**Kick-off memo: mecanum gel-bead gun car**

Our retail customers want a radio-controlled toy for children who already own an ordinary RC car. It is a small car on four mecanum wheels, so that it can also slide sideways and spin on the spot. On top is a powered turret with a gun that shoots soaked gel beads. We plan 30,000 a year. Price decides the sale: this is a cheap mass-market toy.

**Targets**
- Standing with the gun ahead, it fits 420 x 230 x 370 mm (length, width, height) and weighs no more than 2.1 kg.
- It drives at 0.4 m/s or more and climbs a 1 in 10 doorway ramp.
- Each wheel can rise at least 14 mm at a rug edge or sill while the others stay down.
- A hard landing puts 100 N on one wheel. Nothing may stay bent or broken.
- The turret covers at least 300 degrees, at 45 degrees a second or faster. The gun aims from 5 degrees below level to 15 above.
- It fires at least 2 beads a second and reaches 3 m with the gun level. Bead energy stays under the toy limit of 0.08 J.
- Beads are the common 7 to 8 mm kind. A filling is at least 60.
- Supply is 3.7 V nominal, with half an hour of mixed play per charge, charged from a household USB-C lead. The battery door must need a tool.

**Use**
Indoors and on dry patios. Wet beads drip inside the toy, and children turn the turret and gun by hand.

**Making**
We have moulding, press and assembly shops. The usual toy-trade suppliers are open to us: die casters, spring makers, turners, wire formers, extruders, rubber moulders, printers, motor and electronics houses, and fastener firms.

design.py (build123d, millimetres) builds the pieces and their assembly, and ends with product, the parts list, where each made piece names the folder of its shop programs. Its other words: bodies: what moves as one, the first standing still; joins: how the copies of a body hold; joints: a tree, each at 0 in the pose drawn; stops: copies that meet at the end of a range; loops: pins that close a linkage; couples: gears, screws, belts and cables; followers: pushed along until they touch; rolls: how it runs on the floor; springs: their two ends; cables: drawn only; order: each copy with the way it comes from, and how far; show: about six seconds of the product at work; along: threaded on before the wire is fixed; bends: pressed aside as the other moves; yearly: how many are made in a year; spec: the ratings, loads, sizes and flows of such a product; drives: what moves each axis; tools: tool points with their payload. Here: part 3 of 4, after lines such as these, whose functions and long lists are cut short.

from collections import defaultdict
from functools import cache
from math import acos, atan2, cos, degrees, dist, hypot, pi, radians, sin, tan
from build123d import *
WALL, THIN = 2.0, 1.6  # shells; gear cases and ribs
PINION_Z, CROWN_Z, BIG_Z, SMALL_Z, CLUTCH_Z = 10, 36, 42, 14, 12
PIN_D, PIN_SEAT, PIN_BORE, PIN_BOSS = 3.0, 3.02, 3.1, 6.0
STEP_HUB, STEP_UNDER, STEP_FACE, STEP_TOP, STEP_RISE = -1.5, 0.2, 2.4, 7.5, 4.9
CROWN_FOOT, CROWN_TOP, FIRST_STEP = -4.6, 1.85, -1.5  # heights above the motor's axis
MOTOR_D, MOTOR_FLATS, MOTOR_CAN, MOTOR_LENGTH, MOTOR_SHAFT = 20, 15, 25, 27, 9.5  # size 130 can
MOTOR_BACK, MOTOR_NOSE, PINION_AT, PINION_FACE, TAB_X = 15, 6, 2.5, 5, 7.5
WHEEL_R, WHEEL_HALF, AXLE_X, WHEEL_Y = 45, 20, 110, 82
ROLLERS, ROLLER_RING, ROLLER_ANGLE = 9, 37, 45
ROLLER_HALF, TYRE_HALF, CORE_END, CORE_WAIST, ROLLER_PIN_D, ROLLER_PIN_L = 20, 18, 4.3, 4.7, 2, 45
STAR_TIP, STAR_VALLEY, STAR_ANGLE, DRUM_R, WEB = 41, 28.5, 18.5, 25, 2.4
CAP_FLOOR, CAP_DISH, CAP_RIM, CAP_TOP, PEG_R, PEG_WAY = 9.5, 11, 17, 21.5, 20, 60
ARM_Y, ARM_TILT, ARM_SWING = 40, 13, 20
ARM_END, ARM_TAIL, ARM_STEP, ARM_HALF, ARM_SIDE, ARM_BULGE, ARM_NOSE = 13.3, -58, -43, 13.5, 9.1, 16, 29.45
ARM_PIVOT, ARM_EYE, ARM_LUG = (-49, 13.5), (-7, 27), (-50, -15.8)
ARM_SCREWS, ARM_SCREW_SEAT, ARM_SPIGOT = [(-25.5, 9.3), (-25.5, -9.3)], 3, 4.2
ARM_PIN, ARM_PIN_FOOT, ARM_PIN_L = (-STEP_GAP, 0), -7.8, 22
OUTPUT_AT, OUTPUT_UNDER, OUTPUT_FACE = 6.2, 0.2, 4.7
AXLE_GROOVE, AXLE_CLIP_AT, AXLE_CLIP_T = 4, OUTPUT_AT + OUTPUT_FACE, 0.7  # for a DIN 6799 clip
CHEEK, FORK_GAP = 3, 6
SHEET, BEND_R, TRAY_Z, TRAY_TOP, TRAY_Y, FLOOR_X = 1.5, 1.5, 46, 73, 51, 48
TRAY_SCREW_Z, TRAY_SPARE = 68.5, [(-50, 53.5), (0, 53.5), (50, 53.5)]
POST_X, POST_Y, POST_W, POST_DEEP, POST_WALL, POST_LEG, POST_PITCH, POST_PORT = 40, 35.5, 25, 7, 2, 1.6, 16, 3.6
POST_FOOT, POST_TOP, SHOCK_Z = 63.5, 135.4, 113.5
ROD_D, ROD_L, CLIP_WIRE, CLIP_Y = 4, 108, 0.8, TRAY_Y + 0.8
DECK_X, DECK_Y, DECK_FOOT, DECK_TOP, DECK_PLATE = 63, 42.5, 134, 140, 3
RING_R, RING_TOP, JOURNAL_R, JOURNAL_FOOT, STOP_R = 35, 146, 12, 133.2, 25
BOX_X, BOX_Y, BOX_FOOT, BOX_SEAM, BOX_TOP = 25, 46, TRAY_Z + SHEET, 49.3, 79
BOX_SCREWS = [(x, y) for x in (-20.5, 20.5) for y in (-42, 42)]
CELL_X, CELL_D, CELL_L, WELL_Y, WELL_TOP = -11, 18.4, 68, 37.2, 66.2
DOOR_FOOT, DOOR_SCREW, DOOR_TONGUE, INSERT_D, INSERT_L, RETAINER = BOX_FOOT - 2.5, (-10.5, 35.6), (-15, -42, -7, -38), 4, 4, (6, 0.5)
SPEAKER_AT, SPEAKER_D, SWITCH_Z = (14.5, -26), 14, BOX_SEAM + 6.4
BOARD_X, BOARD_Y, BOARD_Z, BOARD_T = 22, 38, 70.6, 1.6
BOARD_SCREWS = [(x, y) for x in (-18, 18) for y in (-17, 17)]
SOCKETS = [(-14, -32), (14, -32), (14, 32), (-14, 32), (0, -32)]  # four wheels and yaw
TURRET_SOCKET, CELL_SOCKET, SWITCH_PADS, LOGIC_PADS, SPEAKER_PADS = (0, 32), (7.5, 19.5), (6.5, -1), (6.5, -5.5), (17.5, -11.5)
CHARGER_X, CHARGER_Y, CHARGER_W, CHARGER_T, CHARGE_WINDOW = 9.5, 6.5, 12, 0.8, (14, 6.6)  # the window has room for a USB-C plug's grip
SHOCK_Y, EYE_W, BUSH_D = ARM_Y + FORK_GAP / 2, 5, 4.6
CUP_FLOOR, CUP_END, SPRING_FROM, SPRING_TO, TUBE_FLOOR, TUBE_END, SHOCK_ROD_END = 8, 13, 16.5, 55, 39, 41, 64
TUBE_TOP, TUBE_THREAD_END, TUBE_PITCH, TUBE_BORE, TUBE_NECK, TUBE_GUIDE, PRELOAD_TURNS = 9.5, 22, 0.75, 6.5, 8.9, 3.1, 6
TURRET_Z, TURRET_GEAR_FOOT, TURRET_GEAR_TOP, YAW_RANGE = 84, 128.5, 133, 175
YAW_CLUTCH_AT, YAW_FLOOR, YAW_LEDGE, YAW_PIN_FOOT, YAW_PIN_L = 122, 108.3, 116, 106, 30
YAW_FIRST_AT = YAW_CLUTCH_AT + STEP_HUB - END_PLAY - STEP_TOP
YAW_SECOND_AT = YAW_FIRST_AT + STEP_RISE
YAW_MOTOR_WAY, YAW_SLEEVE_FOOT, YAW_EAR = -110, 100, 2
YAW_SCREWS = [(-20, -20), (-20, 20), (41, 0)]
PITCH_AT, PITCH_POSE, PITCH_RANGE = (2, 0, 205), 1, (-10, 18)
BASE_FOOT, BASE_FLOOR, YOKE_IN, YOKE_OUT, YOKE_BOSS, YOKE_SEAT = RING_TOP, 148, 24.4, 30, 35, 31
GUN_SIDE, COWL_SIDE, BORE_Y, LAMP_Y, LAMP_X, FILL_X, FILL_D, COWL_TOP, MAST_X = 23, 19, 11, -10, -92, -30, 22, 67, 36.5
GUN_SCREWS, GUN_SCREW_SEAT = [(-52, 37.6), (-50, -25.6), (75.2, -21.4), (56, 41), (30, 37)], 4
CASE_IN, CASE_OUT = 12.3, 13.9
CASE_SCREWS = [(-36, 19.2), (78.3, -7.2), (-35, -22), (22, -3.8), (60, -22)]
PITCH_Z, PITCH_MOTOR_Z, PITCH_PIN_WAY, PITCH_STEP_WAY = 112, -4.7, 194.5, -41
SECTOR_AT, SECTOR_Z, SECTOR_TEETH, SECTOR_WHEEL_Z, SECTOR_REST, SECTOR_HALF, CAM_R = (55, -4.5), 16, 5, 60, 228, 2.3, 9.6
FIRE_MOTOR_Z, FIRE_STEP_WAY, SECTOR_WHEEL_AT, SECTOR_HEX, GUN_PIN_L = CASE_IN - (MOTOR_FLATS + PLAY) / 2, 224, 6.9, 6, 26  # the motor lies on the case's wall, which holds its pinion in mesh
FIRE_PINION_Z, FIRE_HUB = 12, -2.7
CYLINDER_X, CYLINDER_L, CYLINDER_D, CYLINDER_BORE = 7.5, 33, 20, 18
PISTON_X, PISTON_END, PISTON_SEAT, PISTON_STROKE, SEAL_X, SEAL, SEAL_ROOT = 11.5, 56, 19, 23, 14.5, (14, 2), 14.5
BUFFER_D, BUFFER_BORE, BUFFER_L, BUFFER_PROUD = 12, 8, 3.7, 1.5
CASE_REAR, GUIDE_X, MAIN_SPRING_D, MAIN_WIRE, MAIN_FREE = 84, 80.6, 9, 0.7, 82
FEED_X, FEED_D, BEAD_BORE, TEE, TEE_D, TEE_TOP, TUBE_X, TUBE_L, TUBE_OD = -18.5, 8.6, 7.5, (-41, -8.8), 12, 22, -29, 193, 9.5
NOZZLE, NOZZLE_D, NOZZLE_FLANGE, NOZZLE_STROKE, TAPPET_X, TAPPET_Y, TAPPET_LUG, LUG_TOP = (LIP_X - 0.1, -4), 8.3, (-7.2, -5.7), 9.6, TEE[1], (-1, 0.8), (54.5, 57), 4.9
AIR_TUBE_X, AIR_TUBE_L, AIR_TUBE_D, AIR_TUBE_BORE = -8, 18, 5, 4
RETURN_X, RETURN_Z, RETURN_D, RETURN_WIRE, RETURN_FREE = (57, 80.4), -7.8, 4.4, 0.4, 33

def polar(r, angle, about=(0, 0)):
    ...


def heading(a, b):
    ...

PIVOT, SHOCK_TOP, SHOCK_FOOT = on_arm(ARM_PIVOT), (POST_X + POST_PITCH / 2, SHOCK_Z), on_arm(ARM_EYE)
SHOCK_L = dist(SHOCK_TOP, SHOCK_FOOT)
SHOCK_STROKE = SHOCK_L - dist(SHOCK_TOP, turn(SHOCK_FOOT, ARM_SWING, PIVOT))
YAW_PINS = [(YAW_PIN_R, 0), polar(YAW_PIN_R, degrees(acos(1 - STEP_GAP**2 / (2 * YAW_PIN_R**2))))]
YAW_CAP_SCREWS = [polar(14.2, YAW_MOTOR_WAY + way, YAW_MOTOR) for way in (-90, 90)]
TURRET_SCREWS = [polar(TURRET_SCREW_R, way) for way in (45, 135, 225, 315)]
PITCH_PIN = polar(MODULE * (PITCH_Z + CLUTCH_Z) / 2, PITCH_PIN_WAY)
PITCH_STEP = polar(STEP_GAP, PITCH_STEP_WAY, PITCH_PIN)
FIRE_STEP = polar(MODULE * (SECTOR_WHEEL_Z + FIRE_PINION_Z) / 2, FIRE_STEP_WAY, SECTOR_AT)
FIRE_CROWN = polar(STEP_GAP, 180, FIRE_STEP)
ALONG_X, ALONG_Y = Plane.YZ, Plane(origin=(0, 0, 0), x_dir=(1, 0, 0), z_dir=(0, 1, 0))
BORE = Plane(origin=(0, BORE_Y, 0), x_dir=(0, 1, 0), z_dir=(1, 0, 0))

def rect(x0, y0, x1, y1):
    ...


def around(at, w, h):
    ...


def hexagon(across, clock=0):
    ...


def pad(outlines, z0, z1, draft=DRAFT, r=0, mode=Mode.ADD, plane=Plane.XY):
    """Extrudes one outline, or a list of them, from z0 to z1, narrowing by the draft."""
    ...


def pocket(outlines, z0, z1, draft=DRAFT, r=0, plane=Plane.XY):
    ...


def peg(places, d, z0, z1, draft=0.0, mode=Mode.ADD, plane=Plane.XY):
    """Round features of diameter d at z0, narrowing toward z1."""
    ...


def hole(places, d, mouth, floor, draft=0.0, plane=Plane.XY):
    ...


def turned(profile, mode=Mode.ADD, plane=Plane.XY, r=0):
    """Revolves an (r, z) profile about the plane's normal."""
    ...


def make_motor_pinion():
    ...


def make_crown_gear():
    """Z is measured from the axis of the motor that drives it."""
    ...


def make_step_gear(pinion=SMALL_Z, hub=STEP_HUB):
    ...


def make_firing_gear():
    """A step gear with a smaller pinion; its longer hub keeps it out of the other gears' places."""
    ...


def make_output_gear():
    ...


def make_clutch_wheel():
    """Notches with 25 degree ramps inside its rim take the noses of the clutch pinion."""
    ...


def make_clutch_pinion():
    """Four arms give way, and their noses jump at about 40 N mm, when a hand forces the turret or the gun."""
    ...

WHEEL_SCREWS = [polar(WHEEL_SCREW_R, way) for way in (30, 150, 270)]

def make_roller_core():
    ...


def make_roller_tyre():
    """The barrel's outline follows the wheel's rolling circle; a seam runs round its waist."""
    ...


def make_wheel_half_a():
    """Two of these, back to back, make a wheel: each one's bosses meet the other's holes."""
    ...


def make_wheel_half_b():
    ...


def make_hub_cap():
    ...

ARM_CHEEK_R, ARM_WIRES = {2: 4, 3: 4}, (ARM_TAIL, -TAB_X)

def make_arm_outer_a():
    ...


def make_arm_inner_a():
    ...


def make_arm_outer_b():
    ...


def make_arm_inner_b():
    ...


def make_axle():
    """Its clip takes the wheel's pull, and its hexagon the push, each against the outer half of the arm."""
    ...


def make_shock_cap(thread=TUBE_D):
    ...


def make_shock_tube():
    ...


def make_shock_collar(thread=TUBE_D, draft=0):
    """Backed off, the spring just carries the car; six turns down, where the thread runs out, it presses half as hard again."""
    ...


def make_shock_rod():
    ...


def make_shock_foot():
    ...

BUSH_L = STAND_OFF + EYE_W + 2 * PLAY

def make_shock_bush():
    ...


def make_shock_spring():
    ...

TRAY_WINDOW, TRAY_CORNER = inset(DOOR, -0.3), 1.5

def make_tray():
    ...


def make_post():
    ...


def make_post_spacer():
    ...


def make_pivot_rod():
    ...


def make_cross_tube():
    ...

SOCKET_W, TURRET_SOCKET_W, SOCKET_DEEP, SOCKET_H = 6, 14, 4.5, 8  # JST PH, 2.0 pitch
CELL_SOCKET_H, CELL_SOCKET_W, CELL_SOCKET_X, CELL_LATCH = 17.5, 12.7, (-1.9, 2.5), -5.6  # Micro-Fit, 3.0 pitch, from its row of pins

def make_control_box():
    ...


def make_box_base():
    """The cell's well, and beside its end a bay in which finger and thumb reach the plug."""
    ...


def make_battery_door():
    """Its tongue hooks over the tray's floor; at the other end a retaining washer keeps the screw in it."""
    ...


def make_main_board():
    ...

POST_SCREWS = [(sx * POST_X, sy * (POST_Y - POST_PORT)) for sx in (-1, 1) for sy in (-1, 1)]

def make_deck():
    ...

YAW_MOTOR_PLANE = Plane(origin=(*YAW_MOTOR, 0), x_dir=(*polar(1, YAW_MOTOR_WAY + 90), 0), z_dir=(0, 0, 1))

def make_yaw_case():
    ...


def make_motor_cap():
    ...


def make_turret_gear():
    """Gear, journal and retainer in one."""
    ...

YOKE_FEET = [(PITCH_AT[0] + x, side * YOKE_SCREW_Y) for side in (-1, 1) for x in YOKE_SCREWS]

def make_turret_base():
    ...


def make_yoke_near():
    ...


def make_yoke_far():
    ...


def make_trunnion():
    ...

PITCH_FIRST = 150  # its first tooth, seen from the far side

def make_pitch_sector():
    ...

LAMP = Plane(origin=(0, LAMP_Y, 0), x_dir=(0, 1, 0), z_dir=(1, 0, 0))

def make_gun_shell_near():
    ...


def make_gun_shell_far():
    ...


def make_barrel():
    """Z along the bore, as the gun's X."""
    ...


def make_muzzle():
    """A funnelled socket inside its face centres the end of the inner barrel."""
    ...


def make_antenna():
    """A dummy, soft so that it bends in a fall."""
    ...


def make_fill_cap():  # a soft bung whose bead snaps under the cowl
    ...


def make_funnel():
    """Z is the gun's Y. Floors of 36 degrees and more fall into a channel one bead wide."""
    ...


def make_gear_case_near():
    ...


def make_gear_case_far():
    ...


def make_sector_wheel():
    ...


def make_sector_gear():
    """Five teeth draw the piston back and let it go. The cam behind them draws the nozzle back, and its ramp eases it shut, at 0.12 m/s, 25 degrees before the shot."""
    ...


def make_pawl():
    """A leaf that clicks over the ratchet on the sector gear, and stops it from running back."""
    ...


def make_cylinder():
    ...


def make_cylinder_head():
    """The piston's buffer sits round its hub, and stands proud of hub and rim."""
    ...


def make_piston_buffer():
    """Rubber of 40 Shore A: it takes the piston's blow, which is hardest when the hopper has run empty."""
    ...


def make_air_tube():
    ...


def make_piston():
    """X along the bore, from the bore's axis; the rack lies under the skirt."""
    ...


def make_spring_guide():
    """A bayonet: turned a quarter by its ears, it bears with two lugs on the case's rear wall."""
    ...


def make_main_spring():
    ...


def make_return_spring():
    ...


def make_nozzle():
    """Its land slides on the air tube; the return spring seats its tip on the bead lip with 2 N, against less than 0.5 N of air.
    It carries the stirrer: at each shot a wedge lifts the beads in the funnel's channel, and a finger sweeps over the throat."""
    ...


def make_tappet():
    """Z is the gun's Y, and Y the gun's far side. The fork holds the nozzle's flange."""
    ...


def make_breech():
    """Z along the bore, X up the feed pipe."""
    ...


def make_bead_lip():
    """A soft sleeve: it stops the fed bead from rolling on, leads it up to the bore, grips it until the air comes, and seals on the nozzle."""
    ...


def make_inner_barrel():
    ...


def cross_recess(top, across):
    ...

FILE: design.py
def make_tapping_screw(d, length):
    head, high = {2.2: (4.2, 1.8), 2.9: (5.5, 2.4)}[d]
    with BuildPart() as screw:
        turned([(0, -length), (d / 10, -length), (d / 2, 0.8 * d - length), (d / 2, 0), (head / 2, 0), (head / 2, high * 0.58), (head / 3, high), (0, high)])
        cross_recess(high, head * 0.55)
    return screw.part


def make_pan_screw(length):
    with BuildPart() as screw:
        turned([(0, -length), (1.15, -length), (1.5, 0.35 - length), (1.5, 0), (2.8, 0), (2.8, 1.1), (1.6, 2.4), (0, 2.4)])
        cross_recess(2.4, 3)
    return screw.part


def make_button_screw(length):
    with BuildPart() as screw:
        turned([(0, -length), (1.15, -length), (1.5, 0.35 - length), (1.5, 0), (2.85, 0), (2.85, 0.25), (2.4, 0.95), (1.3, 1.65), (0, 1.65)])
        pocket(hexagon(2), 1.65, 0.6, 0)
    return screw.part


def make_lock_nut():
    with BuildPart() as nut:
        pad(hexagon(5.5), 0, 2.4, 0)
        peg((0, 0), 5.2, 2.4, 4, 14)
        hole((0, 0), 3, 0, 4)
    return nut.part


def make_washer(d=7, bore=3.2, thick=0.5):
    with BuildPart() as washer:
        peg((0, 0), d, 0, thick)
        hole((0, 0), bore, 0, thick)
    return washer.part


def make_insert():
    with BuildPart() as insert:
        peg((0, 0), INSERT_D, 0, -INSERT_L)
        hole((0, 0), 3, 0, -INSERT_L)
    return insert.part


def make_axle_clip():
    with BuildPart() as clip:
        peg((0, 0), 9, 0, AXLE_CLIP_T)
        hole((0, 0), AXLE_GROOVE, 0, AXLE_CLIP_T)
        pocket(rect(0, -1.67, 5, 1.67), 0, AXLE_CLIP_T, 0)
    return clip.part


def make_dowel(d, length):
    with BuildPart() as pin:
        peg((0, 0), d, 0, length)
        chamfer(pin.edges().filter_by(GeomType.CIRCLE), d / 10)
    return pin.part


def make_clip():
    """An R-clip: the straight leg passes through the rod, the waved one springs round it."""
    with BuildPart() as clip:
        with BuildLine() as path:
            FilletPolyline((-4, 0), (8, 0), (8, 3.4), (4.6, 3.4), (2.8, 1.2), (0, 2.65), (-2.8, 1.2), (-4.5, 2.2), radius=0.9)
        with BuildSketch(Plane.YZ.offset(-4)):
            Circle(CLIP_WIRE / 2)
        sweep(path=path.line)
    return clip.part


def make_motor():
    """The can and end cap of a size 130 motor, with its two solder tabs."""
    with BuildPart() as motor:
        peg((0, 0), MOTOR_D, 0, -MOTOR_CAN)
        pad(around((0, 0), 30, MOTOR_FLATS), 0, -MOTOR_CAN, 0, mode=Mode.INTERSECT)
        peg((0, 0), MOTOR_NOSE, 0, 1.6)
        peg((0, 0), 10, -MOTOR_CAN, -MOTOR_LENGTH)
        pad([around((x, 0), 0.4, 2) for x in (-TAB_X, TAB_X)], -MOTOR_CAN, -MOTOR_CAN - 1.6, 0)
        hole((0, 0), 2.06, 1.6, 1 - MOTOR_LENGTH)
    return motor.part


def make_motor_shaft():
    with BuildPart() as shaft:
        peg((0, 0), 2, 1.1 - MOTOR_LENGTH, MOTOR_SHAFT)
    return shaft.part


def make_seal():
    """Stretched on the groove's root and squeezed against the bore. It is soft and runs in silicone grease: a ring of 70 Shore A would hold the piston back."""
    with BuildPart() as ring:
        Torus((SEAL_ROOT + CYLINDER_BORE) / 4, SEAL[1] / 2)
    return ring.part


def make_lamp():
    with BuildPart() as lamp:
        turned([(0, 0), (2.9, 0), (2.9, 1), (2.5, 1), (2.5, 8.6), (0, 8.6)], r={4: 2.45})
        pad(around((0, 0), 3, 0.5), 0, -4, 0)
    return lamp.part


def make_cell():
    with BuildPart() as cell:
        peg((0, 0), CELL_D, 0, CELL_L)
        fillet(cell.edges().filter_by(GeomType.CIRCLE), 1)
    return cell.part


def make_switch():
    with BuildPart() as switch:
        pad(around((0, 0), 19, 12.7), 0, -11, 0)
        pad(around((0, 0), 21, 15), 0, 2, 0)
        pad([around((x, y), 0.8, 3.7) for x in (-3.5, 3.5) for y in (-3, 3)], -11, -17, 0)
        pad([(-8.3, 2), (8.3, 2), (8.3, 5.1), (0, 3.4), (-8.3, 3)], -5, 5, 0, plane=Plane.XZ)
    return switch.part


def make_speaker():
    with BuildPart() as speaker:
        turned([(0, 0.6), (6, 0.6), (6, 0), (SPEAKER_D / 2, 0), (SPEAKER_D / 2, 2.5), (4, 2.5), (4, 4), (0, 4)])
    return speaker.part


def make_socket(width):
    """A keyed socket with the lead's plug in it."""
    with BuildPart() as socket:
        pad(around((0, 0), width, SOCKET_DEEP), 0, 6, 0)
        pad(around((0, 0), width - 0.4, SOCKET_DEEP - 1.2), 6, SOCKET_H, 0)
        pad(around((0, 1.8), 1.2, 0.8), 6, SOCKET_H, 0)
    return socket.part


def make_cell_socket():
    """The header with the cell's plug in it, and the plug's thumb latch."""
    with BuildPart() as socket:
        pad(rect(CELL_SOCKET_X[0], -CELL_SOCKET_W / 2, CELL_SOCKET_X[1], CELL_SOCKET_W / 2), 0, 9.9, 0)
        pad(rect(CELL_SOCKET_X[0], -5, CELL_SOCKET_X[1], 5), 9.9, CELL_SOCKET_H, 0)
        pad([(CELL_SOCKET_X[0], 5), (-4.2, 5), (CELL_LATCH, 16.5), (-4.4, 16.5), (-3.8, 13), (CELL_SOCKET_X[0], 13)], -1.7, 1.7, 0, plane=Plane.XZ)
    return socket.part


def make_charger():
    """A module that lies flat on the main board, soldered by four pins; its USB-C socket faces +X."""
    mouth, seat = BOARD_X + 0.4, (0, CHARGER_T + 1.6)
    with BuildPart() as charger:
        pad(rect(CHARGER_X, -CHARGER_W / 2, BOARD_X, CHARGER_W / 2), 0, CHARGER_T, 0)
        pad(around((CHARGER_X + 4.4, 0), 3, 3), CHARGER_T, CHARGER_T + 1, 0)
        pad(around(seat, 8.94, 3.24), mouth, mouth - 6.8, 0, 1.3, plane=ALONG_X)
        pocket(around(seat, 8.34, 2.56), mouth, mouth - 6.2, 0, 1.1, ALONG_X)
        pad(around(seat, 6.7, 0.7), mouth - 6.2, mouth - 1.7, 0, plane=ALONG_X)
    return charger.part


# ---------------------------------------------------------------- where each copy stands, what it moves with, and when it goes in

PLACES, BODIES = defaultdict(list), defaultdict(list, frame=[])
JOINS, JOINTS, COUPLES, STOPS, LOOPS, SPRINGS, DRIVES, CABLES, TYRES, ORDER = ([] for _ in range(10))
FLIP, UPRIGHT, HERE = Rot(180, 0, 0), Rot(90, 0, 0), Location()
YOKE_FRAME = Pos(*PITCH_AT) * UPRIGHT
GUN = YOKE_FRAME * Rot(0, 0, -PITCH_POSE)
WHEEL_PHASE = {"front left": 22, "rear left": 3, "rear right": 30, "front right": 3}


def put(piece, body, *places):
    """Places copies of a piece on a body, and gives their names."""
    PLACES[piece] += places
    names = [f"{piece}-{len(PLACES[piece]) - len(places) + k + 1}" for k in range(len(places))]
    BODIES[body] += names
    return names


def spot(frame, *point):
    return [round(v, 3) for v in (frame * Pos(*point)).position]


def along(frame, *way):
    return [round(v, 6) for v in (frame * Pos(*way)).position - frame.position]


def fit(copies, frame=HERE, way=(0, 0, 1), travel=40):
    return {"put": copies, "from": along(frame, *way), "travel": travel}


def steer(copies, frame, *moves):
    """Like fit, in several straight moves, from the place outward."""
    return {"put": copies, "path": [along(frame, *move) for move in moves]}


def group(name, first, *steps):
    """Builds a unit aside, and gives the name by which it goes in."""
    ORDER.append({"group": name, "steps": [{"put": first}, *steps]})
    return ["@" + name]


def join(a, b, how):
    JOINS.extend([one, b[0], how] for one in a)


def hinge(name, on, frame, **more):
    JOINTS.append({"name": name, "type": "hinge", "on": on, "moves": name, "at": spot(frame, 0, 0, 0), "axis": along(frame, 0, 0, 1), **more})


def slide(name, on, frame, way, travel, **more):
    JOINTS.append({"name": name, "type": "slide", "on": on, "moves": name, "at": spot(frame, 0, 0, 0), "axis": along(frame, *way), "range": [0, travel], **more})


def gear(piece, name, on, frame, at, z, count, mate):
    """A gear on a pin, turned so that its teeth of this count fall between its mate's. A mate is (joint, copy, centre, angle, teeth)."""
    joint, copy, centre, angle, mate_count = mate
    way = heading(centre, at)
    angle = way + 180 + ((way - angle) * mate_count / 360 + 0.5) * 360 / count
    place = frame * Pos(*at, z) * Rot(0, 0, angle)
    copies = put(piece, name, place)
    hinge(name, on, place)
    COUPLES.append({"follows": name, "drive": joint, "ratio": -mate_count / count, "between": [copies[0], copy]})
    return copies, (name, copies[0], at, angle, CROWN_Z if piece == "Crown gear" else BIG_Z), place


def motor(kind, name, on, place, angle, mate):
    """A motor with its pinion, built aside; gives the unit, and the can and shaft."""
    can, shaft = put(kind, on, place), put(kind + " shaft", name, place)
    pinion = put("Motor pinion", name, place * Pos(0, 0, PINION_AT) * Rot(0, 0, angle))
    join(pinion, shaft, "press")
    hinge(name, on, place)
    COUPLES.append({"follows": name, "drive": mate[0], "ratio": -mate[4] / PINION_Z, "between": [pinion[0], mate[1]]})
    return group(name, can + shaft, fit(pinion, place, travel=10)), can + shaft, place


def crown_motor(kind, name, on, frame, way, mate):
    place = frame * Pos(*polar(MOTOR_BACK, way, mate[2])) * Rot(0, 0, way) * Plane(origin=(0, 0, 0), x_dir=(0, -1, 0), z_dir=(-1, 0, 0)).location
    return motor(kind, name, on, place, -90 + ((way - mate[3]) * CROWN_Z / 360 + 0.5) * 360 / PINION_Z, mate)


def wire(points, d, finish, bodies=None):
    points = [Vector(p) for p in points]
    ways = [((b - a).normalized() if b is not a else Vector()) + ((c - b).normalized() if c is not b else Vector()) for a, b, c in zip(points[:1] + points, points, points[1:] + points[-1:])]
    CABLES.append({"d": d, "finish": finish, "through": [[body, [round(v, 2) for v in p], [round(v, 3) for v in w.normalized()]] for body, p, w in zip(bodies or ["frame"] * len(points), points, ways)]})


def lead(route, ends, apart=(0, 0, 0.55), d=1.0, plus="#c81e1e plastic"):
    """Two wires side by side along (body, point) stations; each closes on its own last stations."""
    for side, finish, end in ((1, plus, ends[0]), (-1, "black plastic", ends[1])):
        bodies, points = zip(*[(s[0], Vector(s[1]) + Vector(s[2] if len(s) > 2 else apart) * side) for s in route], *end)
        wire(points, d, finish, bodies)


def tab(place, side):
    return spot(place, side * TAB_X, 0, -MOTOR_CAN - 1.2)


PLUG_Z = BOARD_Z + BOARD_T + SOCKET_H
ACROSS_X, ACROSS_Y = (0.55, 0, 0), (0, 0.55, 0)


def build_wheel(corner, place, hand):
    """Nine rollers on pins between two halves; hand is the way their axes lean."""
    body, piece = corner + " wheel", "Wheel half " + "AB"[hand < 0]
    inner, outer = put(piece, body, place * FLIP), put(piece, body, place)
    rollers, tyres = [], []
    for k in range(ROLLERS):
        name, seat = f"{corner} roller {k + 1}", place * Rot(0, 0, 360 * k / ROLLERS) * Pos(ROLLER_RING, 0, 0) * Rot(-hand * ROLLER_ANGLE, 0, 0)
        core, tyre, pin = put("Roller core", name, seat), put("Roller tyre", name, seat), put("Roller pin", body, seat * Pos(0, 0, -ROLLER_PIN_L / 2))
        join(tyre, core, "overmould")
        hinge(name, body, seat)
        rollers += group(name, core, fit(tyre, seat, travel=45), fit(pin, seat, travel=50))
        tyres += tyre
    screws = put("Tapping screw 2.9 x 9.5", body, *[place * Pos(x, hand * y, -WEB) * FLIP for x, y in WHEEL_SCREWS])
    TYRES.append([body, *tyres])
    return group(body, inner, fit(rollers, place, travel=45), fit(outer, place, travel=45), fit(screws, place, (0, 0, -1)))


def build_arm(corner, arm, hand):
    """Motor, crown gear, two step gears and the output gear: 97 to 1."""
    body, wheel, mark, pin_at = corner + " arm", corner + " wheel", "AB"[hand < 0], (hand * ARM_PIN[0], 0)
    inner, outer = put("Arm inner " + mark, body, arm), put("Arm outer " + mark, body, arm)
    pin = put("Gear pin 3 x 22", body, arm * Pos(*pin_at, ARM_PIN_FOOT))
    axle, output = put("Axle", wheel, arm * Rot(0, 0, WHEEL_PHASE[corner] + hand * ARM_TILT)), put("Output gear", wheel, arm * Pos(0, 0, OUTPUT_AT))
    hinge(wheel, body, arm * Pos(0, 0, WHEEL_Y - ARM_Y))
    third, mate, _ = gear("Step gear", corner + " third gear", body, arm, pin_at, FIRST_STEP + STEP_RISE, SMALL_Z, (wheel, output[0], (0, 0), 0, BIG_Z))
    second, mate, _ = gear("Step gear", corner + " second gear", body, arm, (0, 0), FIRST_STEP, SMALL_Z, mate)
    crown, mate, _ = gear("Crown gear", corner + " crown gear", body, arm, pin_at, 0, SMALL_Z, mate)
    unit, by, seat = crown_motor("Drive motor", corner + " rotor", body, arm, 90 + 90 * hand, mate)
    screws = put("Tapping screw 2.2 x 9.5", body, *[arm * Pos(hand * x, y, ARM_SCREW_SEAT) for x, y in ARM_SCREWS + [ARM_LUG]])
    join(output, axle, "press")
    DRIVES.append({"joint": wheel, "by": by, "rated": 0.06, "peak": 0.2, "speed": 720})
    clip = put("Axle clip", wheel, arm * Pos(0, 0, AXLE_CLIP_AT) * Rot(0, 0, 90))
    join(clip, axle, "snap")
    lid = group(corner + " arm lid", outer, fit(axle, arm, travel=55), steer(clip, arm, (0, -7, 0), (0, 0, -25)), fit(output, arm, (0, 0, -1), 25))
    return group(body, inner, fit(pin, arm), fit(crown, arm), fit(unit, arm), fit(second, arm), fit(third, arm), fit(lid, arm), fit(screws, arm)), seat


def build_shock(corner, shock, bush):
    top, rod, axial = corner + " shock", corner + " shock rod", shock * ALONG_X.location
    cap, tube, collar = put("Shock cap", top, shock), put("Shock tube", top, axial), put("Shock collar", corner + " preload", axial)
    spring = put("Shock spring", top, axial * Pos(0, 0, SPRING_FROM))
    stem, foot = put("Shock rod", rod, axial), put("Shock foot", rod, shock)
    join(stem, foot, "press")
    join(tube, cap, "glue")  # thread locker, so that turning the collar doesn't undo the tube
    hinge(top, "frame", shock)
    hinge(corner + " preload", top, axial * Pos(0, 0, CUP_END), type="screw", pitch=TUBE_PITCH, range=[0, 360 * PRELOAD_TURNS])
    slide(rod, top, shock * Pos(TUBE_END, 0, 0), (-1, 0, 0), round(SHOCK_STROKE, 2))
    LOOPS.append({"between": [rod, corner + " arm"], "at": spot(shock, SHOCK_L, 0, 0), "axis": along(shock, 0, 0, 1)})
    SPRINGS.append({"copy": spring[0], "from": [corner + " preload", spot(shock, SPRING_FROM, 0, 0)], "to": [rod, spot(shock, SPRING_TO, 0, 0)]})
    STOPS.extend({"joint": corner + " arm", "at": at, "between": [part[0], tube[0]]} for at, part in ((0, stem), (ARM_SWING, foot)))
    back = (0, 0, -1)
    return group(top, tube, fit(stem, axial, back, 60), fit(cap, axial, back, 10), fit(collar, axial, travel=55), fit(spring, axial, travel=55), fit(foot, axial, travel=20), fit(bush, shock, back, 10))


def build_corner(corner, sx, sy, socket):
    """The post's bolts, arm, shock and wheel of one corner; gives the steps of four stages of the assembly."""
    hand, side, inward = -sx * sy, Rot(0, 0, 90 + 90 * sy) * UPRIGHT, (0, 0, -1)
    body, wheel, nut_seat = corner + " arm", corner + " wheel", FLIP * Rot(0, 0, 30)
    arm = side * Pos(hand * AXLE_X, WHEEL_R, ARM_Y) * Rot(0, 0, -hand * ARM_TILT)
    eyes = [(hand * x, z) for x, z in (SHOCK_TOP, SHOCK_FOOT)]
    shock = side * Pos(*eyes[0], SHOCK_Y) * Rot(0, 0, heading(*eyes))
    hub = side * Pos(hand * AXLE_X, WHEEL_R, WHEEL_Y) * Rot(0, 0, WHEEL_PHASE[corner])
    hinge(body, "frame", arm * Pos(hand * ARM_PIVOT[0], ARM_PIVOT[1]) * (FLIP if hand < 0 else HERE), range=[0, ARM_SWING])
    holes = [side * Pos(hand * POST_X + way * POST_PITCH / 2, TRAY_SCREW_Z) for way in (-1, 1)]
    posts = [fit(put("Post spacer", "frame", side * Pos(hand * POST_X, TRAY_SCREW_Z, TRAY_Y - SHEET) * FLIP), travel=15),
             fit(put("Button screw M3 x 22", "frame", *[h * Pos(0, 0, TRAY_Y) for h in holes]), side),
             fit(put("Lock nut M3", "frame", *[h * Pos(0, 0, POST_Y - POST_WALL) * nut_seat for h in holes]), side, inward, 8)]
    unit, seat = build_arm(corner, arm, hand)
    upper, lower = side * Pos(*eyes[0], POST_Y), arm * Pos(hand * ARM_EYE[0], ARM_EYE[1])
    shocks = [steer(build_shock(corner, shock, put("Shock bush", "frame", upper)), shock, (0, hand * 12, 0), (0, 0, 40)),
              fit(put("Washer M3", "frame", upper * Pos(0, 0, BUSH_L)), side),
              fit(put("Pan screw M3 x 18", "frame", upper * Pos(0, 0, BUSH_L + 0.5)) + put("Pan screw M3 x 18", body, lower * Pos(0, 0, FORK_GAP + CHEEK)), side),
              fit(put("Lock nut M3", "frame", upper * Pos(0, 0, -POST_WALL) * nut_seat) + put("Lock nut M3", body, lower * Pos(0, 0, -CHEEK) * nut_seat), side, inward, 8)]
    wheels = [fit(build_wheel(corner, hub, -hand), side), fit(put("Hub cap", wheel, hub * Rot(0, 0, 10)), side),
              fit(put("Pan screw M3 x 16", wheel, hub * Pos(0, 0, CAP_FLOOR)), side)]
    route = [("frame", (*socket, PLUG_Z), (1, 0, 0)), ("frame", (socket[0] + sx * 2, socket[1] - sy * 2, PLUG_Z + 5), ACROSS_X), ("frame", (sx * 25, sy * 22, PLUG_Z + 5)), ("frame", (sx * 35, sy * 20, 72), ACROSS_Y),
             ("frame", (sx * 37, sy * 28, 56), ACROSS_X), ("frame", (sx * 43, sy * 39, 52.5), ACROSS_Y), (body, spot(arm, hand * (ARM_TAIL - 1), ARM_WIRES[1], 0), ACROSS_Y)]
    inside = [(body, spot(arm, hand * (ARM_TAIL + 2.6), y, z)) for y, z in ((-6.4, 3), (0, 6), (6, 3.5))]
    ends = [[(body, tab(seat, hand))], inside + [(body, tab(seat, -hand))]]
    lead(route, ends if sy > 0 else ends[::-1])
    return posts, [fit(unit, arm, (hand, 0.3, 0), 40)], shocks, wheels


def build_control_box():
    board_top = Pos(0, 0, BOARD_Z + BOARD_T)
    board = put("Main board", "frame", Pos(0, 0, BOARD_Z))
    sockets = put("Lead socket", "frame", *[board_top * Pos(*at) for at in SOCKETS]) + put("Turret socket", "frame", board_top * Pos(*TURRET_SOCKET))
    under = put("Cell socket", "frame", Pos(*CELL_SOCKET, BOARD_Z) * FLIP)
    port = put("Charger", "frame", board_top * Pos(0, CHARGER_Y))
    join(sockets + under + port, board, "solder")
    box, base = put("Control box", "frame", HERE), put("Box base", "frame", HERE)
    switch = put("Power switch", "frame", Pos(BOX_X, 0, SWITCH_Z) * ALONG_X.location)
    speaker = put("Speaker", "frame", Pos(*SPEAKER_AT, BOX_SEAM))
    insert = put("Insert M3", "frame", Pos(*DOOR_SCREW, BOX_FOOT) * FLIP)
    join(insert, base, "press")
    join(speaker, base, "glue")
    join(switch, box, "snap")
    down = (0, 0, -1)
    wired = group("board", board, fit(sockets + port), fit(under, way=down))
    screws = put("Tapping screw 2.2 x 6.5", "frame", *[Pos(*at, BOARD_Z) * FLIP for at in BOARD_SCREWS])
    floor = group("box floor", base, fit(speaker), fit(insert, way=down))
    for k, (d, finish) in enumerate(((1.6, "#c81e1e plastic"), (1.6, "black plastic"), (1, "white plastic"))):  # plus, minus and thermistor, with slack to lift the cell out
        x, y = CELL_SOCKET[0], CELL_SOCKET[1] + 3 * (k - 1)
        wire([(x, y, BOARD_Z - CELL_SOCKET_H), (x + 3.5, y, 49.4), (15.5, y + 3, 52 + 2 * k), (14, 31, 53 + 2 * k), (5, 33.5, 53 + 2 * k), (-1.5, 33.8, 54.5 + 2 * k), (-3.6, CELL_L + 0.3 - WELL_Y, 54.7 + 2 * k)], d, finish)
    lead([("frame", (*SWITCH_PADS, BOARD_Z), (2.3, 0, 0)), ("frame", (*SWITCH_PADS, 66.5), (2.3, 0, 0))], [[("frame", (BOX_X - 16, s * 3.5, SWITCH_Z + 4.8))] for s in (1, -1)], d=1.6)
    lead([("frame", (*LOGIC_PADS, BOARD_Z), (1.8, 0, 0)), ("frame", (4.5, -9, 61), (1.8, 0, 0))], [[("frame", (4 + s, s * 3.5 - 2, 53)), ("frame", (BOX_X - 16, s * 3.5, SWITCH_Z - 3))] for s in (1, -1)])
    lead([("frame", (*SPEAKER_PADS, BOARD_Z), (1.8, 0, 0)), ("frame", (16, -20, 62), (1.8, 0, 0))], [[("frame", (SPEAKER_AT[0] + s * 2, SPEAKER_AT[1], BOX_SEAM + 4))] for s in (1, -1)], d=0.8)
    return group("control box", box, fit(wired, way=down), fit(screws, way=down), fit(switch, way=down, travel=20), fit(floor, way=down))


def build_gun():
    """Firing unit (54 to 1) and pitch drive (302 to 1) in their case, and the shells round it."""
    bore, upright = GUN * BORE.location, GUN * ALONG_Y.location
    level = GUN * Rot(-90, 0, 0)  # Z up the gun
    far, near = put("Gear case far", "gun", GUN), put("Gear case near", "gun", GUN)
    pins = put("Gear pin 3 x 26", "gun", *[GUN * Pos(*at, -GUN_PIN_L / 2) for at in (PITCH_STEP, FIRE_CROWN, FIRE_STEP, SECTOR_AT)])
    long_pin = put("Gear pin 3 x 30", "gun", GUN * Pos(*PITCH_PIN, GUN_PIN_L / 2 - YAW_PIN_L))

    sector_place = GUN * Pos(*SECTOR_AT) * Rot(0, 0, SECTOR_REST)
    sector, wheel = put("Sector gear", "fire", sector_place), put("Sector wheel", "fire", sector_place * Pos(0, 0, SECTOR_WHEEL_AT))
    hinge("fire", "gun", sector_place * FLIP)  # forward is positive; the pawl bars the other way
    train = GUN * Pos(0, 0, FIRE_MOTOR_Z)
    fire_step, mate, _ = gear("Firing gear", "fire step gear", "gun", train, FIRE_STEP, FIRST_STEP, FIRE_PINION_Z, ("fire", wheel[0], SECTOR_AT, SECTOR_REST, SECTOR_WHEEL_Z))
    COUPLES[-1]["ratio"] *= -1  # their axes point opposite ways
    fire_crown, mate, _ = gear("Crown gear", "fire crown gear", "gun", train, FIRE_CROWN, 0, SMALL_Z, mate)
    fire_motor, by, fire_seat = crown_motor("Firing motor", "fire rotor", "gun", train, 180, mate)
    DRIVES.append({"joint": "fire", "by": by, "rated": 0.07, "peak": 0.17, "speed": 1100})  # cocking takes 0.10 N m; at least 2.4 shots a second, at about 18.5 m/s and 0.04 J
    pawl = put("Pawl", "gun", GUN)
    join(pawl, near, "press")

    fixed = put("Pitch sector", "turret", YOKE_FRAME * FLIP * Rot(0, 0, PITCH_FIRST))
    train, (pin_a, pin_b) = GUN * Pos(0, 0, PITCH_MOTOR_Z) * FLIP, [(x, -y) for x, y in (PITCH_PIN, PITCH_STEP)]
    clutch, mate, place = gear("Clutch pinion", "pitch clutch", "gun", train, pin_a, FIRST_STEP + STEP_RISE, CLUTCH_Z, ("gun", fixed[0], (0, 0), PITCH_FIRST - PITCH_POSE, PITCH_Z))
    COUPLES[-1]["ratio"] *= -1  # the pinion walks round a sector that stands still
    clutch_wheel = put("Clutch wheel", "pitch clutch", place)  # slips on its pinion only when forced: one body
    pitch_step, mate, _ = gear("Step gear", "pitch step gear", "gun", train, pin_b, FIRST_STEP, SMALL_Z, (mate[0], clutch_wheel[0], *mate[2:]))
    pitch_crown, mate, _ = gear("Crown gear", "pitch crown gear", "gun", train, pin_a, 0, SMALL_Z, mate)
    pitch_motor, by, pitch_seat = crown_motor("Turret motor", "pitch rotor", "gun", train, 180, mate)
    DRIVES.append({"joint": "gun", "by": by, "rated": 0.08, "peak": 0.24, "speed": 40})

    cylinder, head = put("Cylinder", "gun", bore * Pos(0, 0, CYLINDER_X)), put("Cylinder head", "gun", bore)
    air_tube, buffer = put("Air tube", "gun", bore * Pos(0, 0, AIR_TUBE_X)), put("Piston buffer", "gun", bore * Pos(0, 0, PISTON_X - BUFFER_L))
    piston, seal = put("Piston", "piston", GUN * Pos(0, BORE_Y)), put("Piston seal", "piston", bore * Pos(0, 0, SEAL_X))
    spring, guide = put("Main spring", "gun", bore * Pos(0, 0, PISTON_SEAT)), put("Spring guide", "gun", bore)
    nozzle, tappet = put("Nozzle", "tappet", GUN), put("Tappet", "tappet", level)
    returner = put("Return spring", "gun", GUN * Pos(RETURN_X[0], sum(TAPPET_Y) / 2, RETURN_Z) * ALONG_X.location)
    breech, tube = put("Breech", "gun", bore), put("Inner barrel", "gun", bore * Pos(0, 0, TUBE_X - TUBE_L))
    lip = put("Bead lip", "gun", bore)
    join(head, cylinder, "glue")
    join(air_tube, head, "glue")
    join(buffer, head, "glue")  # cyanoacrylate
    join(tube, breech, "glue")
    slide("piston", "gun", GUN * Pos(SEAL_X, BORE_Y), (1, 0, 0), PISTON_STROKE)
    slide("tappet", "gun", GUN * Pos(NOZZLE[1], BORE_Y), (1, 0, 0), NOZZLE_STROKE)
    SPRINGS.append({"copy": spring[0], "from": ["piston", spot(bore, 0, 0, PISTON_SEAT)], "to": ["gun", spot(bore, 0, 0, GUIDE_X)]})
    SPRINGS.append({"copy": returner[0], **{end: [body, spot(GUN, x, sum(TAPPET_Y) / 2, RETURN_Z)] for end, body, x in zip(("from", "to"), ("tappet", "gun"), RETURN_X)}})
    out = (0, 0, -1)
    plunger = group("plunger", piston, fit(seal, bore, out, 8))
    plug = group("buffered head", head, fit(buffer, bore, travel=10))
    air = group("air line", cylinder, fit(plug, bore, out, 10), fit(air_tube, bore, out, 10), fit(plunger, bore), fit(nozzle, bore, out, 12), fit(breech, bore, out, 25), fit(lip, bore, out, 25), fit(tube, bore, out, 15),
                fit(tappet, GUN, (0, -1, 0), 20), fit(returner, bore, travel=12))
    clutch_unit = group("pitch slip clutch", clutch_wheel, fit(clutch, place, travel=10))
    case_screws = put("Tapping screw 2.2 x 19", "gun", *[GUN * Pos(*at, CASE_OUT) for at in CASE_SCREWS])
    steps = [fit(part, GUN, out) for part in (pins + long_pin, wheel, fire_step, sector, pawl, fire_motor, fire_crown, pitch_crown, pitch_motor, pitch_step, clutch_unit, air, far)]
    works = group("gun works", near, *steps, fit(case_screws, GUN), fit(spring, bore, travel=70),
                  fit(guide, bore) | {"turn": {"at": spot(bore, 0, 0, GUIDE_X), "axis": along(bore, 0, 0, 1), "angle": 90}})

    shell_far, shell_near = put("Gun shell far", "gun", GUN), put("Gun shell near", "gun", GUN)
    barrel, muzzle = put("Barrel", "gun", bore), put("Muzzle", "gun", bore)
    join(muzzle, barrel, "glue")
    stub = put("Trunnion", "turret", YOKE_FRAME)
    lamp_place = GUN * LAMP.location * Pos(0, 0, LAMP_X + 2) * FLIP
    lamp, antenna, funnel = put("Lamp", "gun", lamp_place), put("Antenna", "gun", GUN * Pos(MAST_X, 0)), put("Funnel", "gun", level)
    cap_place = upright * Pos(FILL_X, 0, COWL_TOP)
    cap = put("Fill cap", "gun", cap_place)
    for shell in (shell_near, shell_far):
        join(cap, shell, "snap")
    screws = put("Tapping screw 2.9 x 13", "gun", *[GUN * Pos(*at, -GUN_SCREW_SEAT) * FLIP for at in GUN_SCREWS])
    core = group("gun core", works, fit(funnel, upright, travel=30), fit(group("outer barrel", barrel, fit(muzzle, bore, out, 20)), bore, out, 160))
    lid = group("gun lid", shell_near, fit(stub, GUN, out))

    for k, (seat, shift) in enumerate(((fire_seat, 2.3), (pitch_seat, 0), (lamp_place, -2.3))):
        def in_gun(x, y, z, apart=(0, 0, 0.55)):
            return ("gun", spot(GUN, x, y, z), along(GUN, *apart))

        drip_loop = [(-6, 28, 88), (-22, 14, 87), (-30, 3, 76), (-30.5, -4, 72), (-27, -11, 81), (-12, -9, 96), (-2, -2, 102)]  # hangs lower than the plug, ahead of the control box
        route = [("frame", (TURRET_SOCKET[0] + shift * 4 / 2.3, TURRET_SOCKET[1], PLUG_Z), (1, 0, 0)), *[("frame", (x + shift / 2, y, z), ACROSS_Y) for x, y, z in drip_loop],
                 ("frame", (shift, 0, YAW_LEDGE), ACROSS_Y), ("turret", (shift, 0, BASE_FLOOR), ACROSS_Y), ("turret", (shift + 2, 0, 157), ACROSS_Y), in_gun(shift - 9.5, -38, 0), in_gun(shift - 9.5, -29, 0)]
        if k == 0:
            ends = [[in_gun(-14, -27, 3)[:2], ("gun", tab(seat, -1))], [in_gun(-14, -25, -1)[:2], in_gun(-14, -17, -1.6)[:2], in_gun(-14, -10.5, 1)[:2], ("gun", tab(seat, 1))]]
        else:
            route += [in_gun(x, y, 3 + 2.4 * k) for x, y in ((-17, -27), (-26, -21), (-36, -15.5), (-66, -15.5))]
            ends = [[in_gun(-71, -15.5, 3)[:2], ("gun", tab(seat, 1))], [in_gun(-71, -10, 3)[:2], in_gun(-71, -2, 0)[:2], ("gun", tab(seat, -1))]]
        if k == 2:
            route += [in_gun(-70.9, -11, 4), in_gun(-74, -9, 0)]
            ends = [[("gun", spot(seat, side, 0, -4))] for side in (1, -1)]
        lead(route, ends, plus="black plastic")
    return group("gun", shell_far, fit(fixed, GUN), fit(core, GUN), fit(lamp + antenna, GUN), fit(lid, GUN), fit(screws, GUN, out), fit(cap, upright, travel=10))

def build_turret():
    """The gun in its yoke on the deck and its posts, with the yaw drive (265 to 1) underneath."""
    down = (0, 0, -1)
    hinge("turret", "frame", Pos(0, 0, RING_TOP), range=[-YAW_RANGE, YAW_RANGE])
    hinge("gun", "turret", YOKE_FRAME * FLIP, range=list(PITCH_RANGE))
    STOPS.extend({"joint": "turret", "at": at, "between": ["Turret base-1", "Deck-1"]} for at in (-YAW_RANGE, YAW_RANGE))
    STOPS.extend({"joint": "gun", "at": at, "between": ["Gun shell near-1", "Yoke near-1"]} for at in PITCH_RANGE)
    gun = build_gun()
    turret = group("turret", gun, fit(put("Yoke near", "turret", YOKE_FRAME), YOKE_FRAME), fit(put("Yoke far", "turret", YOKE_FRAME), YOKE_FRAME, down),
                   *[fit(put("Tapping screw 2.9 x 9.5", "turret", frame * Pos(0, 0, YOKE_SEAT)), frame) for frame in (YOKE_FRAME, YOKE_FRAME * FLIP)],
                   fit(put("Turret base", "turret", HERE), way=down), fit(put("Tapping screw 2.9 x 9.5", "turret", *[Pos(*at, BASE_FOOT) * FLIP for at in YOKE_FEET]), way=down))
    deck, ring = put("Deck", "frame", HERE), put("Turret gear", "turret", HERE)
    ring_screws = put("Tapping screw 2.2 x 9.5", "turret", *[Pos(*at, TURRET_GEAR_FOOT) * FLIP for at in TURRET_SCREWS])
    case, pins = put("Yaw case", "frame", HERE), put("Gear pin 3 x 30", "frame", *[Pos(*at, YAW_PIN_FOOT) for at in YAW_PINS])
    clutch, mate, place = gear("Clutch pinion", "yaw clutch", "frame", HERE, YAW_PINS[0], YAW_CLUTCH_AT, CLUTCH_Z, ("turret", ring[0], (0, 0), 0, TURRET_Z))
    wheel = put("Clutch wheel", "yaw clutch", place)  # slips on its pinion only when forced: one body
    second, mate, _ = gear("Step gear", "yaw second gear", "frame", HERE, YAW_PINS[1], YAW_SECOND_AT, SMALL_Z, (mate[0], wheel[0], *mate[2:]))
    first, mate, _ = gear("Step gear", "yaw first gear", "frame", HERE, YAW_PINS[0], YAW_FIRST_AT, SMALL_Z, mate)
    seat = Pos(0, 0, YAW_FLOOR) * YAW_MOTOR_PLANE.location
    unit, by, _ = motor("Turret motor", "yaw rotor", "frame", seat, 90 + ((YAW_MOTOR_WAY - mate[3]) * BIG_Z / 360 + 0.5) * 360 / PINION_Z, mate)
    DRIVES.append({"joint": "turret", "by": by, "rated": 0.07, "peak": 0.21, "speed": 60})
    cap_screws = put("Tapping screw 2.2 x 6.5", "frame", *[Pos(*at, YAW_SLEEVE_FOOT - THIN) * FLIP for at in YAW_CAP_SCREWS])
    drive = group("yaw drive", case, fit(pins), fit(unit, way=down), fit(put("Motor cap", "frame", HERE), way=down), fit(cap_screws, way=down), fit(first), fit(second), fit(wheel), fit(clutch))
    case_screws = put("Tapping screw 2.2 x 6.5", "frame", *[Pos(*at, DECK_FOOT - YAW_EAR) * FLIP for at in YAW_SCREWS])
    route = [("frame", (*SOCKETS[4], PLUG_Z), (1, 0, 0)), ("frame", (0, -30, PLUG_Z + 7), ACROSS_X), ("frame", (0, -20, PLUG_Z + 6), ACROSS_X)]
    lead(route, [[("frame", spot(seat, 2, 13, -28.2)), ("frame", spot(seat, TAB_X + 1, 5, -28.2)), ("frame", tab(seat, 1))], [("frame", spot(seat, -13, -3, -28)), ("frame", spot(seat, -9, 0, -28.2)), ("frame", tab(seat, -1))]])
    posts = put("Post", "frame", *[Pos(x, y / abs(y) * POST_Y, POST_FOOT) * Rot(0, 0, 180 * (y > 0)) for x, y in POST_SCREWS])
    post_screws = put("Tapping screw 2.9 x 9.5", "frame", *[Pos(*at, DECK_TOP - DECK_PLATE) for at in POST_SCREWS])  # driven before the yoke stands over them
    return group("deck", deck, fit(posts, way=down), fit(post_screws), fit(turret), fit(ring, way=down), fit(ring_screws, way=down), fit(drive, way=down), fit(case_screws, way=down))


def build_car():
    down, across = (0, 0, -1), (0, 1, 0)
    corners = [build_corner(name, sx, sy, socket) for name, (sx, sy), socket in zip(WHEEL_PHASE, ((-1, -1), (1, -1), (1, 1), (-1, 1)), SOCKETS)]
    posts, arms, shocks, wheels = ([step for corner in corners for step in corner[k]] for k in range(4))
    box, deck = build_control_box(), build_turret()
    pivots = [Pos(sx * PIVOT[0], 0, PIVOT[1]) * UPRIGHT for sx in (-1, 1)]
    tubes, rods = put("Cross tube", "frame", *pivots), put("Pivot rod", "frame", *pivots)
    clips = []
    for rod, pivot in zip(rods, pivots):
        for side in (-1, 1):
            place = pivot * Pos(0, 0, side * CLIP_Y)
            clips.append(fit(put("Clip", "frame", place), place, (1, 0, 0), 10))
            join(clips[-1]["put"], [rod], "clamp")
    retainer = put("Retaining washer", "frame", Pos(*DOOR_SCREW, BOX_FOOT - RETAINER[1]))
    door = group("door", put("Battery door", "frame", HERE), fit(retainer))
    hooked = steer(door, HERE, (0, 2, -0.35), (0, 0, -40)) | {"turn": {"at": [0, TRAY_WINDOW[1][1], BOX_FOOT], "axis": [1, 0, 0], "angle": -10}}
    ORDER.extend([{"put": put("Tray", "frame", HERE)}, fit(box), fit(put("Tapping screw 2.9 x 13", "frame", *[Pos(*at, TRAY_Z) * FLIP for at in BOX_SCREWS]), way=down), fit(deck, travel=60), *posts, *arms,
                  fit(tubes), fit(rods, way=across, travel=115), *clips, *shocks, *wheels,
                  fit(put("Battery", "frame", Pos(CELL_X, 0.3 - WELL_Y, BOX_FOOT + CELL_D / 2) * ALONG_Y.location), way=down), hooked,
                  fit(put("Pan screw M3 x 8", "frame", Pos(*DOOR_SCREW, DOOR_FOOT) * FLIP), way=down)])


def copies(piece, part):
    return [place * part for place in PLACES[piece]]


build_car()

if __name__ == "__main__":
    assembly = Compound(children=[
        *copies("Tray", make_tray()),  # Tray
        *copies("Post", make_post()),  # Post
        *copies("Post spacer", make_post_spacer()),  # Post spacer
        *copies("Pivot rod", make_pivot_rod()),  # Pivot rod
        *copies("Cross tube", make_cross_tube()),  # Cross tube
        *copies("Control box", make_control_box()),  # Control box
        *copies("Box base", make_box_base()),  # Box base
        *copies("Battery door", make_battery_door()),  # Battery door
        *copies("Main board", make_main_board()),  # Main board
        *copies("Deck", make_deck()),  # Deck
        *copies("Arm inner A", make_arm_inner_a()),  # Arm inner A
        *copies("Arm outer A", make_arm_outer_a()),  # Arm outer A
        *copies("Arm inner B", make_arm_inner_b()),  # Arm inner B
        *copies("Arm outer B", make_arm_outer_b()),  # Arm outer B
        *copies("Axle", make_axle()),  # Axle
        *copies("Motor pinion", make_motor_pinion()),  # Motor pinion
        *copies("Crown gear", make_crown_gear()),  # Crown gear
        *copies("Step gear", make_step_gear()),  # Step gear
        *copies("Firing gear", make_firing_gear()),  # Firing gear
        *copies("Output gear", make_output_gear()),  # Output gear
        *copies("Clutch wheel", make_clutch_wheel()),  # Clutch wheel
        *copies("Clutch pinion", make_clutch_pinion()),  # Clutch pinion
        *copies("Wheel half A", make_wheel_half_a()),  # Wheel half A
        *copies("Wheel half B", make_wheel_half_b()),  # Wheel half B
        *copies("Hub cap", make_hub_cap()),  # Hub cap
        *copies("Roller core", make_roller_core()),  # Roller core
        *copies("Roller tyre", make_roller_tyre()),  # Roller tyre
        *copies("Shock cap", make_shock_cap()),  # Shock cap
        *copies("Shock tube", make_shock_tube()),  # Shock tube
        *copies("Shock collar", make_shock_collar()),  # Shock collar
        *copies("Shock rod", make_shock_rod()),  # Shock rod
        *copies("Shock foot", make_shock_foot()),  # Shock foot
        *copies("Shock bush", make_shock_bush()),  # Shock bush
        *copies("Shock spring", make_shock_spring()),  # Shock spring
        *copies("Yaw case", make_yaw_case()),  # Yaw case
        *copies("Motor cap", make_motor_cap()),  # Motor cap
        *copies("Turret gear", make_turret_gear()),  # Turret gear
        *copies("Turret base", make_turret_base()),  # Turret base
        *copies("Yoke near", make_yoke_near()),  # Yoke near
        *copies("Yoke far", make_yoke_far()),  # Yoke far
        *copies("Trunnion", make_trunnion()),  # Trunnion
        *copies("Pitch sector", make_pitch_sector()),  # Pitch sector
        *copies("Gun shell near", make_gun_shell_near()),  # Gun shell near
        *copies("Gun shell far", make_gun_shell_far()),  # Gun shell far
        *copies("Barrel", make_barrel()),  # Barrel
        *copies("Muzzle", make_muzzle()),  # Muzzle
        *copies("Antenna", make_antenna()),  # Antenna
        *copies("Fill cap", make_fill_cap()),  # Fill cap
        *copies("Funnel", make_funnel()),  # Funnel
        *copies("Gear case near", make_gear_case_near()),  # Gear case near
        *copies("Gear case far", make_gear_case_far()),  # Gear case far
        *copies("Sector wheel", make_sector_wheel()),  # Sector wheel
        *copies("Sector gear", make_sector_gear()),  # Sector gear
        *copies("Pawl", make_pawl()),  # Pawl
        *copies("Cylinder", make_cylinder()),  # Cylinder
        *copies("Cylinder head", make_cylinder_head()),  # Cylinder head
        *copies("Piston buffer", make_piston_buffer()),  # Piston buffer
        *copies("Air tube", make_air_tube()),  # Air tube
        *copies("Piston", make_piston()),  # Piston
        *copies("Spring guide", make_spring_guide()),  # Spring guide
        *copies("Main spring", make_main_spring()),  # Main spring
        *copies("Return spring", make_return_spring()),  # Return spring
        *copies("Nozzle", make_nozzle()),  # Nozzle
        *copies("Tappet", make_tappet()),  # Tappet
        *copies("Breech", make_breech()),  # Breech
        *copies("Bead lip", make_bead_lip()),  # Bead lip
        *copies("Inner barrel", make_inner_barrel()),  # Inner barrel
        *copies("Drive motor", make_motor()),  # Drive motor
        *copies("Drive motor shaft", make_motor_shaft()),  # Drive motor shaft
        *copies("Firing motor", make_motor()),  # Firing motor
        *copies("Firing motor shaft", make_motor_shaft()),  # Firing motor shaft
        *copies("Turret motor", make_motor()),  # Turret motor
        *copies("Turret motor shaft", make_motor_shaft()),  # Turret motor shaft
        *copies("Battery", make_cell()),  # Battery
        *copies("Power switch", make_switch()),  # Power switch
        *copies("Speaker", make_speaker()),  # Speaker
        *copies("Lamp", make_lamp()),  # Lamp
        *copies("Lead socket", make_socket(SOCKET_W)),  # Lead socket
        *copies("Cell socket", make_cell_socket()),  # Cell socket
        *copies("Turret socket", make_socket(TURRET_SOCKET_W)),  # Turret socket
        *copies("Charger", make_charger()),  # Charger
        *copies("Piston seal", make_seal()),  # Piston seal
        *copies("Roller pin", make_dowel(ROLLER_PIN_D, ROLLER_PIN_L)),  # Roller pin
        *copies("Gear pin 3 x 22", make_dowel(PIN_D, ARM_PIN_L)),  # Gear pin 3 x 22
        *copies("Gear pin 3 x 26", make_dowel(PIN_D, GUN_PIN_L)),  # Gear pin 3 x 26
        *copies("Gear pin 3 x 30", make_dowel(PIN_D, YAW_PIN_L)),  # Gear pin 3 x 30
        *copies("Clip", make_clip()),  # Clip
        *copies("Axle clip", make_axle_clip()),  # Axle clip
        *copies("Insert M3", make_insert()),  # Insert M3
        *copies("Retaining washer", make_washer(RETAINER[0], 3, RETAINER[1])),  # Retaining washer
        *copies("Button screw M3 x 22", make_button_screw(22)),  # Button screw M3 x 22
        *copies("Pan screw M3 x 8", make_pan_screw(8)),  # Pan screw M3 x 8
        *copies("Pan screw M3 x 16", make_pan_screw(16)),  # Pan screw M3 x 16
        *copies("Pan screw M3 x 18", make_pan_screw(18)),  # Pan screw M3 x 18
        *copies("Lock nut M3", make_lock_nut()),  # Lock nut M3
        *copies("Washer M3", make_washer()),  # Washer M3
        *copies("Tapping screw 2.2 x 6.5", make_tapping_screw(2.2, 6.5)),  # Tapping screw 2.2 x 6.5
        *copies("Tapping screw 2.2 x 9.5", make_tapping_screw(2.2, 9.5)),  # Tapping screw 2.2 x 9.5
        *copies("Tapping screw 2.2 x 19", make_tapping_screw(2.2, 19)),  # Tapping screw 2.2 x 19
        *copies("Tapping screw 2.9 x 9.5", make_tapping_screw(2.9, 9.5)),  # Tapping screw 2.9 x 9.5
        *copies("Tapping screw 2.9 x 13", make_tapping_screw(2.9, 13)),  # Tapping screw 2.9 x 13
    ])

FAST_MOTOR = "DC motor size 130, 3.7 V 12000 rpm, 1.4 A and 3.6 mN m at stall, with knurled shaft and capacitor"
STRONG_MOTOR = "DC motor size 130, 3.7 V 11000 rpm, 2 A and 5.7 mN m at stall, with knurled shaft and capacitor"
SLOW_MOTOR = "DC motor size 130, 3.7 V 3000 rpm, 0.15 A and 1.2 mN m at stall, with knurled shaft and capacitor"
BLACK, DARK, GREY, ANODISED, NATURAL = "#1f2023 plastic", "#323338 plastic", "#45474c plastic", "#4b4e52 anodised", "white plastic"
MADE = {
    "Tray": ("aluminium 5052-H32", ANODISED),
    "Post": ("aluminium 6063-T6", ANODISED),
    "Post spacer": ("PA6-GF30", BLACK),
    "Pivot rod": ("steel C45", "zinc steel"),
    "Cross tube": ("mild steel S235", "blackened steel"),
    "Control box": ("ABS", GREY),
    "Box base": ("ABS", GREY),
    "Battery door": ("ABS", GREY),
    "Main board": ("FR4", "green plastic"),
    "Deck": ("PA6-GF30", GREY),
    "Arm inner A": ("PA6-GF30", DARK),
    "Arm outer A": ("PA6-GF30", DARK),
    "Arm inner B": ("PA6-GF30", DARK),
    "Arm outer B": ("PA6-GF30", DARK),
    "Axle": ("cold-heading steel C10C", "zinc steel"),
    "Motor pinion": ("acetal (POM)", NATURAL),
    "Crown gear": ("PA6", NATURAL),
    "Step gear": ("acetal (POM)", NATURAL),
    "Firing gear": ("acetal (POM)", BLACK),
    "Output gear": ("PA6", NATURAL),
    "Clutch wheel": ("PA6", NATURAL),
    "Clutch pinion": ("acetal (POM)", NATURAL),
    "Wheel half A": ("PA6-GF30", DARK),
    "Wheel half B": ("PA6-GF30", DARK),
    "Hub cap": ("ABS", "#2e303b plastic"),
    "Roller core": ("acetal (POM)", "#ff7a2a plastic"),
    "Roller tyre": ("TPE", "black rubber"),
    "Shock cap": ("PA6-GF30", DARK),
    "Shock tube": ("aluminium 6061-T6", "#26272b anodised"),
    "Shock collar": ("PA6-GF30", DARK),
    "Shock rod": ("cold-heading steel C10C", "zinc steel"),
    "Shock foot": ("PA6-GF30", DARK),
    "Shock bush": ("acetal (POM)", BLACK),
    "Shock spring": ("stainless steel 304", "stainless steel"),
    "Yaw case": ("PA6-GF30", DARK),
    "Motor cap": ("ABS", DARK),
    "Turret gear": ("PA6", NATURAL),
    "Turret base": ("PA6-GF30", GREY),
    "Yoke near": ("PA6-GF30", GREY),
    "Yoke far": ("PA6-GF30", GREY),
    "Trunnion": ("PA6", BLACK),
    "Pitch sector": ("PA6", BLACK),
    "Gun shell near": ("ABS", GREY),
    "Gun shell far": ("ABS", GREY),
    "Barrel": ("ABS", GREY),
    "Muzzle": ("ABS", GREY),
    "Antenna": ("TPE", GREY),
    "Fill cap": ("TPE", GREY),
    "Funnel": ("PP", NATURAL),
    "Gear case near": ("PA6-GF30", BLACK),
    "Gear case far": ("PA6-GF30", BLACK),
    "Sector wheel": ("PA6", NATURAL),
    "Sector gear": ("PA6", NATURAL),
    "Pawl": ("acetal (POM)", NATURAL),
    "Cylinder": ("brass C260", "brass"),
    "Cylinder head": ("ABS", NATURAL),
    "Piston buffer": ("rubber NBR", "black rubber"),
    "Air tube": ("brass C260", "brass"),
    "Piston": ("acetal (POM)", NATURAL),
    "Spring guide": ("acetal (POM)", NATURAL),
    "Main spring": ("stainless steel 304", "stainless steel"),
    "Return spring": ("stainless steel 304", "stainless steel"),
    "Nozzle": ("acetal (POM)", NATURAL),
    "Tappet": ("acetal (POM)", NATURAL),
    "Breech": ("ABS", BLACK),
    "Bead lip": ("silicone", "white rubber"),
    "Inner barrel": ("aluminium 6063-T6", "aluminium"),
}
BOUGHT = {
    "Drive motor": {"bought": FAST_MOTOR, "finish": "zinc steel", "material": "steel", "grams": 17},
    "Drive motor shaft": {"bought": FAST_MOTOR, "finish": "steel", "material": "steel", "grams": 0.9},
    "Firing motor": {"bought": STRONG_MOTOR, "finish": "zinc steel", "material": "steel", "grams": 17},
    "Firing motor shaft": {"bought": STRONG_MOTOR, "finish": "steel", "material": "steel", "grams": 0.9},
    "Turret motor": {"bought": SLOW_MOTOR, "finish": "zinc steel", "material": "steel", "grams": 17},
    "Turret motor shaft": {"bought": SLOW_MOTOR, "finish": "steel", "material": "steel", "grams": 0.9},
    "Battery": {"bought": "Li-ion cell 18650, 3.7 V 1300 mAh, with protection board, thermistor and plug", "finish": "#2f6fc4 plastic", "material": "steel", "grams": 42},
    "Power switch": {"bought": "rocker switch 21 x 15, 2 poles, 10 A", "finish": BLACK, "material": "PA6", "grams": 4},
    "Speaker": {"bought": "speaker 14 mm, 32 ohm 0.5 W", "finish": "black plastic", "material": "steel", "grams": 1.5},
    "Lamp": {"bought": "LED 5", "finish": "#ff2a1a plastic"},
    "Lead socket": {"bought": "JST PH socket and plug, 2 poles, 2 A", "finish": NATURAL, "material": "PA6", "grams": 0.2},
    "Cell socket": {"bought": "Micro-Fit 3.0 socket and plug, 3 poles, 8.5 A", "finish": BLACK, "material": "PA6", "grams": 1.3},
    "Charger": {"bought": "Li-ion charger module with USB-C socket, 5 V in, 4.2 V 0.65 A, with thermistor input and lamp", "finish": "green plastic", "material": "FR4", "grams": 1},
    "Turret socket": {"bought": "JST PH socket and plug, 6 poles, 2 A", "finish": NATURAL, "material": "PA6", "grams": 0.5},
    "Piston seal": {"bought": f"ORING {SEAL[0]}x{SEAL[1]}", "material": "rubber NBR 40 Shore A"},
    "Roller pin": {"bought": "ISO2338 2x45"},
    "Gear pin 3 x 22": {"bought": "ISO2338 3x22"},
    "Gear pin 3 x 26": {"bought": "ISO2338 3x26"},
    "Gear pin 3 x 30": {"bought": "ISO2338 3x30"},
    "Clip": {"bought": "R-clip 0.8 mm for a 4 mm pin", "finish": "zinc steel", "material": "spring steel", "grams": 0.1, "flexible": True},
    "Axle clip": {"bought": "DIN6799 4"},
    "Insert M3": {"bought": "INSERT M3x4"},
